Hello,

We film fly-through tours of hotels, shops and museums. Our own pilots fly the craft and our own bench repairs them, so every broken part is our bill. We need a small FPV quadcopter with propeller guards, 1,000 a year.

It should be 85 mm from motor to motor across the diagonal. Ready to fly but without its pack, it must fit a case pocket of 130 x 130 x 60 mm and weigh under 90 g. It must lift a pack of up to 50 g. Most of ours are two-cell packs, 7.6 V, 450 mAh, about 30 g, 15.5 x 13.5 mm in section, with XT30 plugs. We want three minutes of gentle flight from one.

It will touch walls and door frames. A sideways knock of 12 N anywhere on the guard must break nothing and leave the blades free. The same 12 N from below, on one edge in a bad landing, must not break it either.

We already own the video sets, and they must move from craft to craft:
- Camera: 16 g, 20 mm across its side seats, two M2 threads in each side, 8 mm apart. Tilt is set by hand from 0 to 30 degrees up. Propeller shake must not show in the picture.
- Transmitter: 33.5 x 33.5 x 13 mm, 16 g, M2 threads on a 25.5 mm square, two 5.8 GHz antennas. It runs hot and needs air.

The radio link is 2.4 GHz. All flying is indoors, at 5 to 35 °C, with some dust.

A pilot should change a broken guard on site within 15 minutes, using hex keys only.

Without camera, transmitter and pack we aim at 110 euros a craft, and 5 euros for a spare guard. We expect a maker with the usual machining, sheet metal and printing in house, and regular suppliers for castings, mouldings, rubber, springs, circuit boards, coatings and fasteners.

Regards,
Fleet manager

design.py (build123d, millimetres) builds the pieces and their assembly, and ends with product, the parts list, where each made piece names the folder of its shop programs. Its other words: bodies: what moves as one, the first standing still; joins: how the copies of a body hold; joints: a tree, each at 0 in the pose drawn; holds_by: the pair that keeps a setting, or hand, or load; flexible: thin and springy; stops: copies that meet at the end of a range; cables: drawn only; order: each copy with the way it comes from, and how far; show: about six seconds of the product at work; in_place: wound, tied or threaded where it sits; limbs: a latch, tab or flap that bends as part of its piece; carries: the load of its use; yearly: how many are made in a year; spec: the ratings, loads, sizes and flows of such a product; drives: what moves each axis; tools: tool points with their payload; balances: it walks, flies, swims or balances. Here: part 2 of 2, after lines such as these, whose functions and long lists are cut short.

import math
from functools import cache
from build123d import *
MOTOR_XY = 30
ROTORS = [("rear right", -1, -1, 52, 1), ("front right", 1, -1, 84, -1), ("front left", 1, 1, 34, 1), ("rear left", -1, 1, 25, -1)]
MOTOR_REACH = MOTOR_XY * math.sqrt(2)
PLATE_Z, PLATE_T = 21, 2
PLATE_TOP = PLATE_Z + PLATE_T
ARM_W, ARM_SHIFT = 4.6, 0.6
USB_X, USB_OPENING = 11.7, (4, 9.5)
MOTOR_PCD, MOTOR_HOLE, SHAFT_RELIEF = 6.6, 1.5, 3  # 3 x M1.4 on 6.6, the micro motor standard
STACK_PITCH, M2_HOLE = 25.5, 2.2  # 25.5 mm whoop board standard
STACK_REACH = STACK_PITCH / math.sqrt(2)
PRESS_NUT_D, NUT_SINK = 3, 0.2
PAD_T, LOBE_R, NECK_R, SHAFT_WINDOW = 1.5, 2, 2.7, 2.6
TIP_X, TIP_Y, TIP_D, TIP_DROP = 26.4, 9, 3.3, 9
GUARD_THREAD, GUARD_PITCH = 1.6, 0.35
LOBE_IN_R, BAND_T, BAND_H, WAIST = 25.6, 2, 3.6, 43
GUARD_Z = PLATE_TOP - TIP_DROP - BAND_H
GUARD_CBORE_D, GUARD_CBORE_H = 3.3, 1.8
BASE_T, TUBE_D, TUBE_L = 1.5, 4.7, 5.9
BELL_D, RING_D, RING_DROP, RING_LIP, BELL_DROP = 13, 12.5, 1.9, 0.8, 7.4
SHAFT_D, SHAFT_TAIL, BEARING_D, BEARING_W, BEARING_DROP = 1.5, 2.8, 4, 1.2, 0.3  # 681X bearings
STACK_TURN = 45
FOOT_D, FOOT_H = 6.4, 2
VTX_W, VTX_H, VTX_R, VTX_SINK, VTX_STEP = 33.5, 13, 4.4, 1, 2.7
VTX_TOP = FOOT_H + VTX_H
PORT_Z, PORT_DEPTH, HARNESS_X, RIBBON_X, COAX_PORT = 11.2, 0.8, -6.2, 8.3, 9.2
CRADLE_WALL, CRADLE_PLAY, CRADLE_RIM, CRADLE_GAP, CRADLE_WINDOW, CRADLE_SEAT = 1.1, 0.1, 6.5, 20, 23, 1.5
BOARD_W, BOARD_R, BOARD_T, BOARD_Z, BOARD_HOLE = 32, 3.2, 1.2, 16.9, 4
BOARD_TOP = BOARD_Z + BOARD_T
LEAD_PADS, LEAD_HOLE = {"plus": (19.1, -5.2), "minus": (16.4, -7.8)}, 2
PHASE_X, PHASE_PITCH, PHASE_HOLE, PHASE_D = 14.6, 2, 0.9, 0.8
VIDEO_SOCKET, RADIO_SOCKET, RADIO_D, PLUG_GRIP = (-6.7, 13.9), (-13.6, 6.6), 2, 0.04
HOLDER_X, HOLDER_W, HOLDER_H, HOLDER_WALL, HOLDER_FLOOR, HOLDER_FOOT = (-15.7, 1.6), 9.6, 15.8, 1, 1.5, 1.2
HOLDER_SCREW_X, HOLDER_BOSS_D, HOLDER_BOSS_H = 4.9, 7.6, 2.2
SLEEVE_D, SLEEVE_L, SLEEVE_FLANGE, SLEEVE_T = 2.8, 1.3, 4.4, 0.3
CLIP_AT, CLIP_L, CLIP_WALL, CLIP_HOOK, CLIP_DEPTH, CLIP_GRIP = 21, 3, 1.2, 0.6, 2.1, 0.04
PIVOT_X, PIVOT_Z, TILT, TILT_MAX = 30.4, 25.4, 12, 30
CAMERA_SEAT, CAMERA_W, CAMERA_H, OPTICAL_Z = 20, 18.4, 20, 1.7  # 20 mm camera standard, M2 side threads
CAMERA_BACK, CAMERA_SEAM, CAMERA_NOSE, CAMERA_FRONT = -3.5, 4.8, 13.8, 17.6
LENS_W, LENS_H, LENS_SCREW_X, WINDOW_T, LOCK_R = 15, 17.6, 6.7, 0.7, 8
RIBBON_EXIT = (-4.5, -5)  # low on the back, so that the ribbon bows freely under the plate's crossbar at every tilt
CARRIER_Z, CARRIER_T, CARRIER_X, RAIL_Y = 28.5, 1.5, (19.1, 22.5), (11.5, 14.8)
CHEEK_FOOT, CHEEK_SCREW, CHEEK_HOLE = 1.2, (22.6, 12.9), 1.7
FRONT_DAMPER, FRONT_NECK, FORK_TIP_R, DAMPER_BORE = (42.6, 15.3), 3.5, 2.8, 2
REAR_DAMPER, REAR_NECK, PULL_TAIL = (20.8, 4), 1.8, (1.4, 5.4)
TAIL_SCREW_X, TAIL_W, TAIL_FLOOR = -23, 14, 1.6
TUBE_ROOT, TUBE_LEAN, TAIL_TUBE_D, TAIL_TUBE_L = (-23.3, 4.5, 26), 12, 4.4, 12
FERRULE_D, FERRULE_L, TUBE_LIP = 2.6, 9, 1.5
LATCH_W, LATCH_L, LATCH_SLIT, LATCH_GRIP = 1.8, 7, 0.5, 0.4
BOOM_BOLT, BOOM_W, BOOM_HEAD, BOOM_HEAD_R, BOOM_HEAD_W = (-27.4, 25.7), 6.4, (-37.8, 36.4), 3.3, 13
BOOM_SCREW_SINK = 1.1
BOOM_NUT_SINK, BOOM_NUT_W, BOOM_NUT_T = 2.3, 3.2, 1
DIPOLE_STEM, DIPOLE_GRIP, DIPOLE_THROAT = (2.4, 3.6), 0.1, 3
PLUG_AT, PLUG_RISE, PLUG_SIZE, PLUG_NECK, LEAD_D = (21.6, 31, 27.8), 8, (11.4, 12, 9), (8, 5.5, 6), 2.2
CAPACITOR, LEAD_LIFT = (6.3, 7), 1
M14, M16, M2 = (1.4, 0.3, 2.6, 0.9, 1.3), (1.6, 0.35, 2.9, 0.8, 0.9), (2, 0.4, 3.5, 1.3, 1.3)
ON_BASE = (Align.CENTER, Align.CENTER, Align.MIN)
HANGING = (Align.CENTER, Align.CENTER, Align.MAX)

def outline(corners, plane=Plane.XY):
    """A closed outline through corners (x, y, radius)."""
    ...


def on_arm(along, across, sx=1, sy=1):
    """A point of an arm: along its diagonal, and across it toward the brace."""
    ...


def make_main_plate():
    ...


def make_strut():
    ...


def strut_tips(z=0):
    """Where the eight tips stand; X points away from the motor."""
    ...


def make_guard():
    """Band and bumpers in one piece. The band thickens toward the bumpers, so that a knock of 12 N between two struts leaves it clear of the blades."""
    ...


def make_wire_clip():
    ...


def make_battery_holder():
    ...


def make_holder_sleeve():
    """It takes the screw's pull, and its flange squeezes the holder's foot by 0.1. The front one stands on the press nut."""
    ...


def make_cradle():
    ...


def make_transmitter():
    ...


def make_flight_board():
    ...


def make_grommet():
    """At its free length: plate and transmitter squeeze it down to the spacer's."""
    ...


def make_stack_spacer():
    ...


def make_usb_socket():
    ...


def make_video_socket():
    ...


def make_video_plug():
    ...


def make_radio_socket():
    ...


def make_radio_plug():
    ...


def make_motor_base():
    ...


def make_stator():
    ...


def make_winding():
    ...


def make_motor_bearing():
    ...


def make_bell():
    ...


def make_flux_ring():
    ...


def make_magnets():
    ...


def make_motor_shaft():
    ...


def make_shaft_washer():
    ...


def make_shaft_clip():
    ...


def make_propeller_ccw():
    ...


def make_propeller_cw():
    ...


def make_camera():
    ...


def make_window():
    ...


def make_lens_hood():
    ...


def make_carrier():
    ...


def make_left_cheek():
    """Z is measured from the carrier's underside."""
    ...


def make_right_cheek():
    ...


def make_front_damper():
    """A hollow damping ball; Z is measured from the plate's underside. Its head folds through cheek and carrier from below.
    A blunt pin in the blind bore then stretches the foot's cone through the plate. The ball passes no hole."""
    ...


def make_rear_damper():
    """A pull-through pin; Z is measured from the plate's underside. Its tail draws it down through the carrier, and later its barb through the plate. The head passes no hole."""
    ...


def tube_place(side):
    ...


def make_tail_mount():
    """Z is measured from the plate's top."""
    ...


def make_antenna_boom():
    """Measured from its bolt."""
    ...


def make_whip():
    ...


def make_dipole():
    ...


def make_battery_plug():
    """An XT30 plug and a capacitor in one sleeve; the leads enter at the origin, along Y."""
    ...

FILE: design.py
def make_cable_tie():
    half, top = ARM_W / 2, PLATE_T + LEAD_LIFT + LEAD_D + 0.1
    with BuildPart() as tie:
        for more, mode in ((0.7, Mode.ADD), (0, Mode.SUBTRACT)):
            right = [(1.9 + more, -PHASE_D - 0.2 - more, 0.4 + more), (half + more, 0, 0.05 + more), (half + more, top + more, 1 + more)]
            extrude(outline(right + [(-y, z, r) for y, z, r in reversed(right)], Plane.YZ), 0.9, both=True, mode=mode)
        with Locations((0, half + 1.5, PLATE_T + 1.6)):
            Box(3.2, 2.4, 2.8)
    return tie.part


def screw(size, length):
    thread, pitch, head_d, head_h, key = size
    with BuildPart() as part:
        Cylinder(head_d / 2, head_h, align=ON_BASE)
        fillet(part.edges().sort_by(Axis.Z)[-1], 0.55 * head_h)
        Cylinder(thread / 2, length, align=HANGING)
        chamfer(part.edges().sort_by(Axis.Z)[0], pitch / 2)
        with BuildSketch(Plane.XY.offset(head_h)):
            RegularPolygon(key / 2, 6, major_radius=False)
        extrude(amount=-0.7 * head_h, mode=Mode.SUBTRACT)
    return part.part


SCREWS = {"Motor screw": (M14, 5), "Stack screw": (M2, 12), "Cradle screw": (M2, 5), "Mount screw": (M2, 4), "Camera screw": (M2, 4),
          "Guard screw": (M16, 4), "Cheek screw": (M16, 5), "Boom screw": (M16, 12)}


def make_boom_nut():
    with BuildPart() as nut:
        with BuildSketch():
            Rectangle(BOOM_NUT_W, BOOM_NUT_W)
            Circle(M16[0] / 2, mode=Mode.SUBTRACT)
        extrude(amount=BOOM_NUT_T)
    return nut.part


def make_press_nut():
    with BuildPart() as nut:
        Cylinder(2.2, 0.6, align=HANGING)
        Cylinder(PRESS_NUT_D / 2 + 0.04, PLATE_T - NUT_SINK, align=ON_BASE)  # over the knurl's crests, drawn plain
        chamfer(nut.edges().sort_by(Axis.Z)[-1], 0.2)
        Hole(M2[0] / 2)
    return nut.part


# ---------------------------------------------------------------- places

ARM_TURNS = [math.degrees(math.atan2(sy, sx)) for _, sx, sy, _, _ in ROTORS]
MOTORS = [Rot(Z=turn) * Pos(MOTOR_REACH, 0, PLATE_Z) for turn in ARM_TURNS]
SPINS = [Pos(sx * MOTOR_XY, sy * MOTOR_XY, PLATE_Z) * Rot(Z=angle) for _, sx, sy, angle, _ in ROTORS]
CLIPS = [Pos(*on_arm(CLIP_AT, ARM_SHIFT, sx, sy), PLATE_Z) * Rot(Z=turn) for (_, sx, sy, _, _), turn in zip(ROTORS, ARM_TURNS)]
STACK = Rot(Z=STACK_TURN)
VTX = STACK * Pos(0, 0, FOOT_H)
CORNERS = [Rot(Z=90 * k) * Pos(STACK_REACH, 0) for k in range(4)]
CAMERA = Pos(PIVOT_X, 0, PIVOT_Z) * Rot(Y=-TILT)
PLUG = Pos(*PLUG_AT) * Rot(X=PLUG_RISE)
SIDES = (1, -1)

if __name__ == "__main__":
    strut, grommet, clip, whip = make_strut(), make_grommet(), make_wire_clip(), make_whip()
    base, stator, winding, bearing = make_motor_base(), make_stator(), make_winding(), make_motor_bearing()
    bell, ring, magnets, shaft, washer, shaft_clip = make_bell(), make_flux_ring(), make_magnets(), make_motor_shaft(), make_shaft_washer(), make_shaft_clip()
    ccw, cw, sleeve = make_propeller_ccw(), make_propeller_cw(), make_holder_sleeve()
    front_damper, rear_damper, spacer, press_nut = make_front_damper(), make_rear_damper(), make_stack_spacer(), make_press_nut()
    screws = {name: screw(*size) for name, size in SCREWS.items()}
    assembly = Compound(children=[
        Pos(0, 0, PLATE_Z) * make_main_plate(),  # Main plate-1
        *[Pos(x, 0, PLATE_Z) * press_nut for x in (HOLDER_SCREW_X, TAIL_SCREW_X)],  # Press nut
        Pos(0, 0, GUARD_Z) * make_guard(),  # Guard-1
        *[at * Pos(0, 0, PLATE_T) * strut for at in MOTORS],  # Strut
        *[tip * Rot(X=180) * screws["Guard screw"] for tip in strut_tips(GUARD_Z + GUARD_CBORE_H)],  # Guard screw
        *[at * base for at in MOTORS],  # Motor base
        *[at * stator for at in MOTORS],  # Stator
        *[at * winding for at in MOTORS],  # Winding
        *[at * Pos(0, 0, -drop) * bearing for at in MOTORS for drop in (BEARING_DROP + BEARING_W, TUBE_L)],  # Motor bearing
        *[at * bell for at in SPINS],  # Bell
        *[at * ring for at in SPINS],  # Flux ring
        *[at * magnets for at in SPINS],  # Magnets
        *[at * shaft for at in SPINS],  # Motor shaft
        *[at * washer for at in SPINS],  # Shaft washer
        *[at * shaft_clip for at in SPINS],  # Shaft clip
        *[at * Pos(0, 0, -BELL_DROP) * ccw for at in SPINS[0::2]],  # Propeller CCW
        *[at * Pos(0, 0, -BELL_DROP) * cw for at in SPINS[1::2]],  # Propeller CW
        *[at * Rot(Z=120 * k) * Pos(MOTOR_PCD / 2, 0, PLATE_T + PAD_T) * screws["Motor screw"] for at in MOTORS for k in range(3)],  # Motor screw
        *[CLIPS[k] * clip for k in (0, 1, 3)],  # Wire clip
        CLIPS[2] * make_cable_tie(),  # Cable tie-1
        STACK * Pos(0, 0, BOARD_Z) * make_flight_board(),  # Flight board-1
        *[at * Pos(0, 0, BOARD_Z) * grommet for at in CORNERS],  # Grommet
        *[at * Pos(0, 0, VTX_TOP) * spacer for at in CORNERS],  # Stack spacer
        Pos(USB_X, 0, BOARD_TOP) * make_usb_socket(),  # USB socket-1
        STACK * Pos(*VIDEO_SOCKET, BOARD_TOP) * make_video_socket(),  # Video socket-1
        STACK * Pos(*VIDEO_SOCKET, BOARD_TOP) * make_video_plug(),  # Video plug-1
        STACK * Pos(*RADIO_SOCKET, BOARD_TOP) * make_radio_socket(),  # Radio socket-1
        STACK * Pos(*RADIO_SOCKET, BOARD_TOP) * make_radio_plug(),  # Radio plug-1
        VTX * make_transmitter(),  # Transmitter-1
        VTX * make_cradle(),  # Cradle-1
        *[at * Pos(0, 0, FOOT_H + CRADLE_SEAT) * Rot(X=180) * screws["Cradle screw"] for at in CORNERS],  # Cradle screw
        *[at * Pos(0, 0, PLATE_TOP + (SLEEVE_L + SLEEVE_T) * (k == 2)) * screws["Stack screw"] for k, at in enumerate(CORNERS)],  # Stack screw
        Pos(0, 0, PLATE_TOP) * make_battery_holder(),  # Battery holder-1
        *[Pos(x, 0, PLATE_TOP - sink) * sleeve for x, sink in ((HOLDER_SCREW_X, NUT_SINK), (-STACK_REACH, 0))],  # Holder sleeve
        *[Pos(x, 0, PLATE_TOP + seat) * screws["Mount screw"] for x, seat in ((HOLDER_SCREW_X, SLEEVE_L + SLEEVE_T - NUT_SINK), (TAIL_SCREW_X, TAIL_FLOOR))],  # Mount screw
        Pos(0, 0, PLATE_TOP) * make_tail_mount(),  # Tail mount-1
        Pos(BOOM_BOLT[0], 0, BOOM_BOLT[1]) * make_antenna_boom(),  # Antenna boom-1
        Pos(BOOM_BOLT[0], BOOM_SCREW_SINK - TAIL_W / 2, BOOM_BOLT[1]) * Rot(X=90) * screws["Boom screw"],  # Boom screw-1
        Pos(BOOM_BOLT[0], TAIL_W / 2 - BOOM_NUT_SINK, BOOM_BOLT[1]) * Rot(X=-90) * make_boom_nut(),  # Boom nut-1
        *[tube_place(side) * whip for side in SIDES],  # Whip antenna
        Pos(BOOM_HEAD[0], 0, BOOM_HEAD[1]) * make_dipole(),  # Dipole antenna-1
        Pos(0, 0, CARRIER_Z) * make_carrier(),  # Carrier-1
        Pos(0, 0, CARRIER_Z) * make_left_cheek(),  # Left cheek-1
        Pos(0, 0, CARRIER_Z) * make_right_cheek(),  # Right cheek-1
        *[Pos(CHEEK_SCREW[0], side * CHEEK_SCREW[1], CARRIER_Z + CARRIER_T) * screws["Cheek screw"] for side in SIDES],  # Cheek screw
        *[Pos(FRONT_DAMPER[0], side * FRONT_DAMPER[1], PLATE_Z) * front_damper for side in SIDES],  # Front damper
        *[Pos(REAR_DAMPER[0], side * REAR_DAMPER[1], PLATE_Z) * rear_damper for side in SIDES],  # Rear damper
        CAMERA * make_camera(),  # Camera-1
        CAMERA * make_window(),  # Window-1
        CAMERA * make_lens_hood(),  # Lens hood-1
        *[CAMERA * Pos(0, side * (RAIL_Y[0] - 0.1), z) * Rot(X=-90 * side) * screws["Camera screw"] for side in SIDES for z in (0, LOCK_R)],  # Camera screw
        PLUG * make_battery_plug(),  # Battery plug-1
    ])


# ---------------------------------------------------------------- wiring

UP, DOWN = [0, 0, 1], [0, 0, -1]


def copies(name, *numbers):
    return [f"{name}-{n}" for n in numbers]


def way(place, point, direction, body="frame"):
    """A point of a cable and its heading, both given in a place's own axes."""
    at = (place * Pos(*point)).position
    heading = ((place * Pos(*(Vector(point) + Vector(direction)))).position - at).normalized()
    return [body, [round(v, 2) for v in at], [round(v, 3) for v in heading]]


def cable(d, colour, *through):
    return {"d": d, "finish": f"{colour} rubber", "through": list(through)}


def phase_wire(k, pole):
    """From its hole in the board it rises and turns toward its lane under the arm in one bend of three diameters."""
    arm, bend, pad, side_by_side = Rot(Z=ARM_TURNS[k]), 3 * PHASE_D, pole * PHASE_PITCH, pole * (PHASE_D + 0.05)
    lane, run = side_by_side + ARM_SHIFT * ROTORS[k][1] * ROTORS[k][2], BOARD_TOP + bend
    slant = Vector(CLIP_AT - CLIP_L / 2 - PHASE_X, lane - pad).normalized()
    centre, spokes = Vector(PHASE_X, pad, BOARD_TOP) + slant * bend, [(math.cos(math.radians(a)), math.sin(math.radians(a))) for a in (0, 45, 90)]
    return cable(PHASE_D, "black", *(way(arm, centre + (Vector(UP) * s - slant * c) * bend, slant * s + Vector(UP) * c) for c, s in spokes),
                 way(arm, (CLIP_AT, lane, run), (1, 0, 0)), way(arm, (30, lane, run), (1, 0, 0)), way(arm, (MOTOR_REACH - 4.4, side_by_side, PLATE_Z - 0.6), (1, 0, 0)))


def battery_lead(colour, pole, lane, *loop):
    return cable(LEAD_D, colour, way(STACK, (*LEAD_PADS[pole], BOARD_TOP), UP), *(way(Pos(), *point) for point in loop),
                 way(CLIPS[2], (0, -lane * (LEAD_D / 2 + 0.02), PLATE_T + LEAD_LIFT + LEAD_D / 2), (1, 0, 0)), way(PLUG, (lane * 1.6, 2, 0), (0, 1, 0)))


def harness_wire(colour, lane):
    return cable(0.7, colour, way(STACK, (VIDEO_SOCKET[0] + lane, VIDEO_SOCKET[1] + 2.5, BOARD_TOP + 0.9), (0, 1, 0)), way(STACK, (HARNESS_X + lane - 0.2, VTX_W / 2 + 2.4, 16.1), DOWN),
                 way(VTX, (HARNESS_X + lane, VTX_W / 2 - PORT_DEPTH, PORT_Z), (0, -1, 0)))


def whip_coax(side):
    port = Pos(0, 0, FOOT_H + PORT_Z) * Rot(Z=180 - side * 45)
    return cable(0.8, "black", way(port, (VTX_W / 2 - PORT_DEPTH, side * COAX_PORT, 0), (1, 0, 0)), way(Pos(), (-22.5, side * 5.3, 18.9), (0, -side * 0.65, 0.75)),
                 way(tube_place(side), (0, 0, TAIL_TUBE_L - TUBE_LIP - FERRULE_L), UP))


def female(d, pitch, start, end):
    return {"male": False, "d": d, "pitch": pitch, "from": list(start), "to": list(end)}


def bought_screw(kind, size, length, finish="blackened steel", forming=False):
    thread = {"male": True, "d": size[0], "pitch": -size[1] if forming else size[1], "from": [0, 0, 0], "to": [0, 0, -length]}
    return {"bought": f"{kind} M{size[0]}x{length}", "material": "steel", "finish": finish, "threads": [thread]}


MOTOR_NAME = "brushless outrunner motor 1003, N42SH magnets, 14800 rpm/V, 8.7 V 5 A, 10 A in bursts"
MOTOR_FIXED = [[f"Motor base-{n}", f"Stator-{n}", f"Winding-{n}", *copies("Motor bearing", 2 * n - 1, 2 * n)] for n in (1, 2, 3, 4)]
MOTOR_TURNING = [[f"{part}-{n}" for part in ("Bell", "Flux ring", "Magnets", "Motor shaft", "Shaft washer", "Shaft clip")] for n in (1, 2, 3, 4)]
PROPELLERS = ["Propeller CCW-1", "Propeller CW-1", "Propeller CCW-2", "Propeller CW-2"]
CLIP_COPIES = {0: "Wire clip-1", 1: "Wire clip-2", 3: "Wire clip-3"}
BOLT_CIRCLE = [(MOTOR_PCD / 2 * math.cos(k * math.tau / 3), MOTOR_PCD / 2 * math.sin(k * math.tau / 3)) for k in range(3)]
STACK_HOLES = [(x * STACK_PITCH / 2, y * STACK_PITCH / 2) for x in SIDES for y in SIDES]
OUTWARD = [[sx / math.sqrt(2), sy / math.sqrt(2), 0] for _, sx, sy, _, _ in ROTORS]
AHEAD = [math.cos(math.radians(TILT)), 0, math.sin(math.radians(TILT))]
TUBE_AXIS = [-math.sin(math.radians(TUBE_LEAN)), 0, math.cos(math.radians(TUBE_LEAN))]
SOCKETS = ["USB socket-1", "Video socket-1", "Radio socket-1"]


def whip_latch(name, side):
    """The tongue between two slits at the back of a tube. It is made 0.4 too close, and so presses on the whip."""
    tube = Pos(0, 0, -PLATE_TOP) * tube_place(side)
    root, tip = ((tube * Pos(x, 0, z)).position for x, z in ((-FERRULE_D / 2 - 0.5, TAIL_TUBE_L - LATCH_L), (-FERRULE_D / 2, TAIL_TUBE_L)))
    return {"name": name, "of": "Tail mount-1", "box": [[tip.X - 1.2, root.Y - LATCH_W / 2 - 0.1, root.Z], [root.X + 0.6, root.Y + LATCH_W / 2 + 0.1, tip.Z + 0.3]],
            "at": [root.X, root.Y, root.Z + PLATE_TOP], "axis": [0, -1, 0], "range": [0, 6.5]}


def spin(turns):
    return {name: sense * 360 * turns for name, _, _, _, sense in ROTORS}


product = {
    "name": "85 FPV quadcopter with propeller guard",
    "yearly": 1000,
    "pieces": {
        # Woven, with its fibres at 45 degrees to X and so along the arms; lacquered all over after routing, since carbon conducts
        "Main plate": {"folder": "main_plate", "material": "carbon fibre laminate", "finish": "#1e1f20 plastic"},
        "Carrier": {"folder": "carrier", "material": "phenolic laminate", "finish": "#1e1f20 plastic"},
        "Strut": {"folder": "strut", "material": "aluminium 7075-T6", "finish": "#e6bb2e anodised aluminium",
                  "threads": [female(GUARD_THREAD, GUARD_PITCH, (TIP_X, side * TIP_Y, -TIP_DROP), (TIP_X, side * TIP_Y, 2.6 - TIP_DROP)) for side in SIDES]},
        "Guard": {"folder": "guard", "material": "PETG", "finish": "black plastic"},
        "Battery holder": {"folder": "battery_holder", "material": "TPU", "finish": "black plastic"},
        "Cradle": {"folder": "cradle", "material": "TPU", "finish": "black plastic"},
        "Wire clip": {"folder": "wire_clip", "material": "PA6", "finish": "black plastic"},
        "Left cheek": {"folder": "left_cheek", "material": "PA12", "finish": "black plastic"},
        "Right cheek": {"folder": "right_cheek", "material": "PA12", "finish": "black plastic"},
        "Lens hood": {"folder": "lens_hood", "material": "PA12", "finish": "black plastic"},
        "Tail mount": {"folder": "tail_mount", "material": "PA12", "finish": "black plastic"},
        "Antenna boom": {"folder": "antenna_boom", "material": "PA12", "finish": "black plastic"},
        "Front damper": {"folder": "front_damper", "material": "silicone", "finish": "black rubber"},
        "Rear damper": {"folder": "rear_damper", "material": "silicone", "finish": "black rubber"},
        "Flight board": {"folder": "flight_board", "material": "FR4", "finish": "black plastic"},
        "Motor base": {"bought": MOTOR_NAME, "material": "aluminium", "finish": "#2a2a2c anodised aluminium", "grams": 0.35,
                       "threads": [female(*M14[:2], (x, y, 0), (x, y, -BASE_T)) for x, y in BOLT_CIRCLE]},
        "Stator": {"bought": MOTOR_NAME, "material": "steel", "finish": "steel", "grams": 0.75},
        "Winding": {"bought": MOTOR_NAME, "material": "copper", "finish": "copper", "grams": 0.6},
        "Motor bearing": {"bought": MOTOR_NAME, "material": "steel", "finish": "steel", "grams": 0.08},
        "Bell": {"bought": MOTOR_NAME, "material": "aluminium", "finish": "#e0b02a anodised aluminium", "grams": 0.35},
        "Flux ring": {"bought": MOTOR_NAME, "material": "steel", "finish": "blackened steel", "grams": 0.45},
        "Magnets": {"bought": MOTOR_NAME, "material": "steel", "finish": "nickel", "grams": 0.56},
        "Motor shaft": {"bought": MOTOR_NAME, "material": "steel", "finish": "steel", "grams": 0.17},
        "Shaft washer": {"bought": MOTOR_NAME, "material": "brass", "finish": "brass", "grams": 0.005},
        "Shaft clip": {"bought": MOTOR_NAME, "material": "steel", "finish": "steel", "grams": 0.01},
        "Propeller CCW": {"bought": "two-blade propeller 48 mm, 1.5 bore, anticlockwise", "material": "PC", "finish": "clear #5a4f47", "grams": 0.3},
        "Propeller CW": {"bought": "two-blade propeller 48 mm, 1.5 bore, clockwise", "material": "PC", "finish": "clear #5a4f47", "grams": 0.3},
        "Camera": {"bought": "digital FPV camera, 20 mm", "material": "aluminium", "finish": "#1c1c1d plastic", "grams": 16.4,
                   "threads": [female(*M2[:2], (0, side * CAMERA_SEAT / 2, z), (0, side * (CAMERA_SEAT / 2 - 4), z)) for side in SIDES for z in (0, LOCK_R)]},
        "Window": {"bought": "neutral density filter glass 15 x 17.6", "material": "glass", "finish": "clear #7a787a", "grams": 0.45},
        "Transmitter": {"bought": "digital video transmitter 5.8 GHz, 7.4 to 26 V 1.2 A", "material": "aluminium", "finish": "#242426 anodised aluminium", "grams": 15.6,
                        "threads": [female(*M2[:2], (x, y, VTX_H), (x, y, VTX_STEP)) for x, y in STACK_HOLES]},
        "Whip antenna": {"bought": "whip antenna 5.8 GHz with U.FL lead", "material": "PVC", "finish": "black plastic", "grams": 0.4},
        "Dipole antenna": {"bought": "T dipole antenna 2.4 GHz with U.FL lead", "material": "PVC", "finish": "black plastic", "grams": 0.5},
        "Battery plug": {"bought": "XT30 battery plug, 30 A peak, with 220 uF 16 V capacitor, in a sleeve printed BLADES CUT, KEEP CLEAR", "material": "PA6", "finish": "black plastic", "grams": 1.9},
        "USB socket": {"bought": "USB-C socket, upright, 5.5 high", "material": "stainless steel", "finish": "nickel", "grams": 0.4},
        "Video socket": {"bought": "keyed socket, 4 poles, 1 mm pitch, 2 A", "material": "PA6", "finish": "black plastic", "grams": 0.05},
        "Video plug": {"bought": "keyed plug, 4 poles, 1 mm pitch, 2 A", "material": "PA6", "finish": "black plastic", "grams": 0.03},
        "Radio socket": {"bought": "U.FL coaxial socket", "material": "brass", "finish": "brass", "grams": 0.02},
        "Radio plug": {"bought": "U.FL coaxial plug, low, on the dipole's lead", "material": "brass", "finish": "brass", "grams": 0.03},
        "Grommet": {"bought": "flight controller grommet, ribbed, 3 bore, for a 4 mm hole", "material": "silicone", "finish": "#d8d8d8 rubber"},
        "Cable tie": {"bought": "cable tie 1.8 x 71", "material": "PA6", "finish": "black plastic", "flexible": True, "grams": 0.03},
        "Press nut": {"bought": "knurled press nut M2", "material": "steel", "finish": "steel", "threads": [female(*M2[:2], (0, 0, PLATE_T - NUT_SINK), (0, 0, -0.6))]},
        "Stack spacer": {"bought": "round spacer 3 x 2.1 x 6", "material": "brass", "finish": "brass"},
        "Holder sleeve": {"bought": "flanged compression limiter M2, 2.8 x 1.3", "material": "steel", "finish": "blackened steel"},
        "Boom nut": {"bought": "square nut DIN 562 M1.6", "material": "steel", "finish": "steel", "threads": [female(*M16[:2], (0, 0, 0), (0, 0, BOOM_NUT_T))]},
        **{name: bought_screw("socket button screw with thread-lock patch,", *SCREWS[name]) for name in ("Motor screw", "Stack screw", "Cradle screw", "Mount screw", "Camera screw")},
        "Guard screw": bought_screw("socket button screw with nylon patch,", *SCREWS["Guard screw"]),  # it locks by friction, with no adhesive to craze the PETG
        "Cheek screw": bought_screw("thread-forming button screw", *SCREWS["Cheek screw"], "steel", forming=True),
        "Boom screw": bought_screw("socket button screw with thread-lock patch,", *SCREWS["Boom screw"], "steel"),
    },
    "bodies": {
        "frame": ["Main plate-1"],
        **{name: [*MOTOR_TURNING[k], PROPELLERS[k]] for k, (name, *_) in enumerate(ROTORS)},
        "camera": ["Camera-1", "Window-1", "Lens hood-1", *copies("Camera screw", 1, 2, 3, 4)],
    },
    "joins": [
        *[[nut, "Main plate-1", "press"] for nut in copies("Press nut", 1, 2)],
        *[[PROPELLERS[k], f"Motor shaft-{k + 1}", "press"] for k in range(4)],  # push-on as sold; thrust seats it against the bell
        *[[clip_copy, "Main plate-1", "snap"] for clip_copy in CLIP_COPIES.values()],
        ["Cable tie-1", "Main plate-1", "tie"],
        *[[part, "Flight board-1", "solder"] for part in SOCKETS],
        ["Video plug-1", "Video socket-1", "press"],
        ["Radio plug-1", "Radio socket-1", "press"],
        *[[part, "Flight board-1", "snap"] for part in copies("Grommet", 1, 2, 3, 4)],
        *[[f"Front damper-{n}", plate, "snap"] for n, cheek in ((1, "Left cheek-1"), (2, "Right cheek-1")) for plate in ("Main plate-1", cheek)],
        *[[f"Rear damper-{n}", plate, "snap"] for n in (1, 2) for plate in ("Main plate-1", "Carrier-1")],
        *[[part, "Tail mount-1", "snap"] for part in copies("Whip antenna", 1, 2)],
        ["Dipole antenna-1", "Antenna boom-1", "snap"],
        ["Lens hood-1", "Camera-1", "snap"],
    ],
    "joints": [
        *[{"name": name, "type": "hinge", "on": "frame", "moves": name, "at": [sx * MOTOR_XY, sy * MOTOR_XY, PLATE_Z - TUBE_L / 2], "axis": UP} for name, sx, sy, _, _ in ROTORS],
        {"name": "camera tilt", "type": "hinge", "on": "frame", "moves": "camera", "at": [PIVOT_X, 0, PIVOT_Z], "axis": [0, -1, 0], "range": [-TILT, TILT_MAX - TILT],
         "holds_by": ["Camera screw-2", "Left cheek-1"]},  # the slot's screw on each side is slackened to set it; one side is named
    ],
    "limbs": [whip_latch(name, side) for name, side in (("left latch", 1), ("right latch", -1))],
    "stops": [{"joint": "camera tilt", "at": at, "between": ["Camera screw-2", "Left cheek-1"]} for at in (-TILT, TILT_MAX - TILT)],
    # 14800 rpm/V gives 0.645 mN m an ampere over an idle current of about 0.35 A; winding, wires and bridge have about 0.46 ohm.
    # Estimated for these blades: hover, 30 g a rotor, takes 1.35 mN m and 2.4 A at 28000 rpm; full duty at 7.6 V takes 5.2 mN m and 8.4 A at 55000 rpm, and 10 A from a full pack.
    "drives": [{"joint": name, "by": [f"Stator-{k + 1}", f"Bell-{k + 1}"], "rated": 0.0017, "peak": 0.0052, "speed": 330000} for k, (name, *_) in enumerate(ROTORS)],
    # The pack is not fitted. The craft lifts 50 g; this loop takes the slim pack of about 30 g, and a thicker one needs a larger loop on the same two screws.
    # With 50 to 30 g in the holder the centre of mass lies 2.8 to 4.5 ahead of the rotors' centre.
    "tools": [{"on": "Battery holder-1", "at": [sum(HOLDER_X) / 2, 0, PLATE_TOP + HOLDER_H / 2], "payload_kg": 0.05}],
    "carries": [{"on": ["Battery holder-1"], "newtons": 0.5}],
    "balances": True,
    # Rails: VBAT, 7.6 V (8.7 full, 6.4 sagging), 30 A peak, from the two-cell pack through the XT30 plug, two 18 AWG leads and the shunt.
    #        The leads are fine-stranded silicone wire, which takes the tight loop to the tie; they stand clear of the window's edges.
    #        +9V, 1.2 A, through a switch, a 3 A fuse and the step-up converter; the processor closes the switch only when a pack is there.
    #        +5V, 1 A, from the step-down converter; +3V3_ESC, 0.5 A, from a regulator behind it.
    #        +3V3, 0.5 A, from a regulator behind two diodes, from +5V and from USB, so that USB feeds neither bridges nor controllers.
    # Motors: each has a controller, a gate driver and three 12 A half bridges on the board, and three 26 AWG wires that are soldered into it; 10 A peak.
    #        They are sensed by back EMF and braked by the bridges.
    # Video transmitter: +9V, ground and a serial pair on the four-wire harness; the camera is fed by its ribbon; a coax goes to each whip.
    # Inertial sensor and 2.4 GHz receiver: on the board at +3V3; a coax goes to the dipole.
    # Stop: the radio's disarm command or loss of signal shuts the bridges; pulling the plug cuts motors and video, with or without USB.
    # Protection: the bridges have no fuse. A controller shuts its bridge when a blocked rotor gives no back EMF;
    #        the firmware holds the sum to 30 A by the shunt and warns of a low pack by the divider. A TVS array clamps the USB pair and its supply at the socket.
    "cables": [
        battery_lead("#f0401c", "plus", 1, ((16.6, 9.1, 21.4), (-0.4, -0.15, 0.9)), ((14.9, 9.9, 23.9), (-0.5, 0.65, 0.55)), ((14.2, 12.2, 24.9), (0.05, 1, 0.2))),
        battery_lead("black", "minus", -1, ((16.9, 6.1, 23), (-0.3, 0.15, 0.95)), ((14.1, 8, 26.1), (-0.7, 0.65, 0.3)), ((12, 11.9, 26), (-0.1, 0.95, -0.25))),
        *[phase_wire(k, pole) for k in range(4) for pole in (-1, 0, 1)],
        *[harness_wire(colour, 0.8 * (k - 1.5)) for k, colour in enumerate(("dark grey", "dark grey", "black", "black"))],
        cable(1.2, "black", way(CAMERA, (CAMERA_BACK, *RIBBON_EXIT), (-1, 0, 0), "camera"), way(Pos(), (24.2, -6.6, 18.9), (-0.52, -0.82, -0.22)),
              way(Pos(), (22.2, -8.8, 17), (-0.85, -0.4, -1)), way(Pos(), (20.1, -8.6, 14.7), (-0.65, 0.4, -0.6)),
              way(VTX, (RIBBON_X, PORT_DEPTH - VTX_W / 2, PORT_Z), (0, 1, 0))),
        *[whip_coax(side) for side in SIDES],
        cable(0.8, "black", way(STACK, (RADIO_SOCKET[0] - 2.3, RADIO_SOCKET[1], BOARD_TOP + 1.35), (-1, 0, 0)), way(Pos(), (-23, -8, 18.4), (-0.9, 0.4, 0)),
              way(Pos(), (-30.8, 0, 23.8), (-0.62, 0.1, 0.78)), way(Pos(BOOM_HEAD[0], 0, BOOM_HEAD[1]), (0, 0, -DIPOLE_STEM[1]), UP)),
    ],
    "order": [
        {"put": ["Main plate-1"]},
        {"put": copies("Press nut", 1, 2), "from": DOWN, "travel": 6},
        {"group": "cage", "steps": [
            {"put": ["Guard-1"]},
            *[{"put": [f"Strut-{k + 1}"], "path": [[-6 * v for v in OUTWARD[k]], [0, 0, 15]]} for k in range(4)],
            {"put": copies("Guard screw", *range(1, 9)), "from": DOWN, "travel": 10}]},
        {"put": ["@cage"], "from": UP, "travel": 25},
        *[step for k in range(4) for step in ({"put": MOTOR_FIXED[k] + MOTOR_TURNING[k], "from": DOWN, "travel": 15},
                                              {"put": copies("Motor screw", 3 * k + 1, 3 * k + 2, 3 * k + 3), "from": UP, "travel": 10})],
        {"put": ["Battery holder-1"], "from": UP, "travel": 10},
        {"put": copies("Holder sleeve", 1, 2), "from": UP, "travel": 20},
        {"put": ["Mount screw-1"], "from": UP, "travel": 20},
        {"group": "board", "steps": [
            {"put": ["Flight board-1"]},
            {"put": SOCKETS, "from": UP, "travel": 8},
            {"put": ["Radio plug-1"], "from": UP, "travel": 6},
            {"put": ["Video plug-1"], "from": OUTWARD[3], "travel": 6},
            {"put": copies("Grommet", 1, 2, 3, 4), "from": UP, "travel": 8},
            {"put": copies("Stack spacer", 1, 2, 3, 4), "from": UP, "travel": 10}]},
        # The motors' wires, still loose, and the battery leads, through the plate's window, go into their holes from above.
        # All are soldered and cropped to 0.8 on the board's underside, which lies open until the transmitter goes on.
        {"put": ["@board"], "from": DOWN, "travel": 20},
        {"put": ["Battery plug-1"], "from": UP, "travel": 15},
        {"put": list(CLIP_COPIES.values()), "from": DOWN, "travel": 20},
        {"put": ["Cable tie-1"], "in_place": "tied"},
        {"group": "video", "steps": [
            {"put": ["Cradle-1"]},
            {"put": ["Transmitter-1"], "from": UP, "travel": 16},
            {"put": copies("Cradle screw", 1, 2, 3, 4), "from": DOWN, "travel": 10}]},
        {"put": ["@video"], "from": DOWN, "travel": 20},
        {"put": copies("Stack screw", 1, 2, 3, 4), "from": UP, "travel": 30},
        {"put": ["Tail mount-1"], "from": UP, "travel": 20},
        {"put": ["Mount screw-2"], "from": UP, "travel": 20},
        {"put": ["Antenna boom-1"], "from": [-1, 0, 0], "travel": 15},
        {"put": ["Boom screw-1"], "from": [0, -1, 0], "travel": 18},
        {"put": ["Boom nut-1"], "from": [0, 1, 0], "travel": 6},

        {"put": ["Dipole antenna-1"], "from": [-1, 0, 0], "travel": 10},
        {"put": copies("Whip antenna", 1, 2), "from": TUBE_AXIS, "travel": 16},
        {"group": "lens", "steps": [
            {"put": ["Camera-1"]},
            {"put": ["Window-1"], "from": AHEAD, "travel": 6},
            {"put": ["Lens hood-1"], "from": AHEAD, "travel": 14}]},
        {"group": "nose", "steps": [
            {"put": ["Carrier-1"]},
            *[{"put": [cheek], "path": [[0, 0, -0.1], [0, -5 * side, 0], [0, 0, -12]]} for cheek, side in (("Left cheek-1", 1), ("Right cheek-1", -1))],
            {"put": copies("Cheek screw", 1, 2), "from": UP, "travel": 10},
            {"put": copies("Front damper", 1, 2), "from": DOWN, "travel": 8},
            {"put": copies("Rear damper", 1, 2), "from": UP, "travel": 18},
            {"put": ["@lens"], "from": [1, 0, 0], "travel": 30},
            {"put": copies("Camera screw", 1, 2), "from": [0, 1, 0], "travel": 12},
            {"put": copies("Camera screw", 3, 4), "from": [0, -1, 0], "travel": 12}]},
        {"put": ["@nose"], "from": UP, "travel": 30},  # each damper is then drawn home: the rear ones by their tails, the front ones by a pin in the bore
        *[{"put": [propeller], "from": DOWN, "travel": 12} for propeller in PROPELLERS],
    ],
    "show": [
        {"move": {"camera tilt": -TILT}, "seconds": 0.8},
        {"move": {"camera tilt": TILT_MAX - TILT}, "seconds": 1},
        {"move": spin(2), "seconds": 1.4, "steady": True},
        {"move": spin(10), "seconds": 3, "steady": True},
    ],
    # 79 g without the battery, the middle of the estimated 74 to 84
    # Loads: full thrust of a rotor, and a knock of ten times the weight on a strut, on the band between two struts, and on the pack both ways
    "spec": {"grams": 79, "volts": 7.6, "size": [116, 116, None], "mates": [["Flight board-1", "holes 25.5"], ["Transmitter-1", "holes 25.5"]],
             "loads": [{"on": "Motor base-1", "newtons": 1.2, "way": UP},
                       {"on": "Strut-3", "newtons": 12, "way": OUTWARD[0], "at": list(strut_tips(PLATE_TOP - TIP_DROP + 1)[0].position)},
                       {"on": "Guard-1", "newtons": 12, "way": [0.5, -0.87, 0], "at": [MOTOR_XY - (LOBE_IN_R + BAND_T) / 2, MOTOR_XY + 0.87 * (LOBE_IN_R + BAND_T), GUARD_Z + BAND_H / 2]},
                       *[{"on": "Battery holder-1", "newtons": 5, "way": heading} for heading in ([1, 0, 0], [0, 1, 0])]]},
}
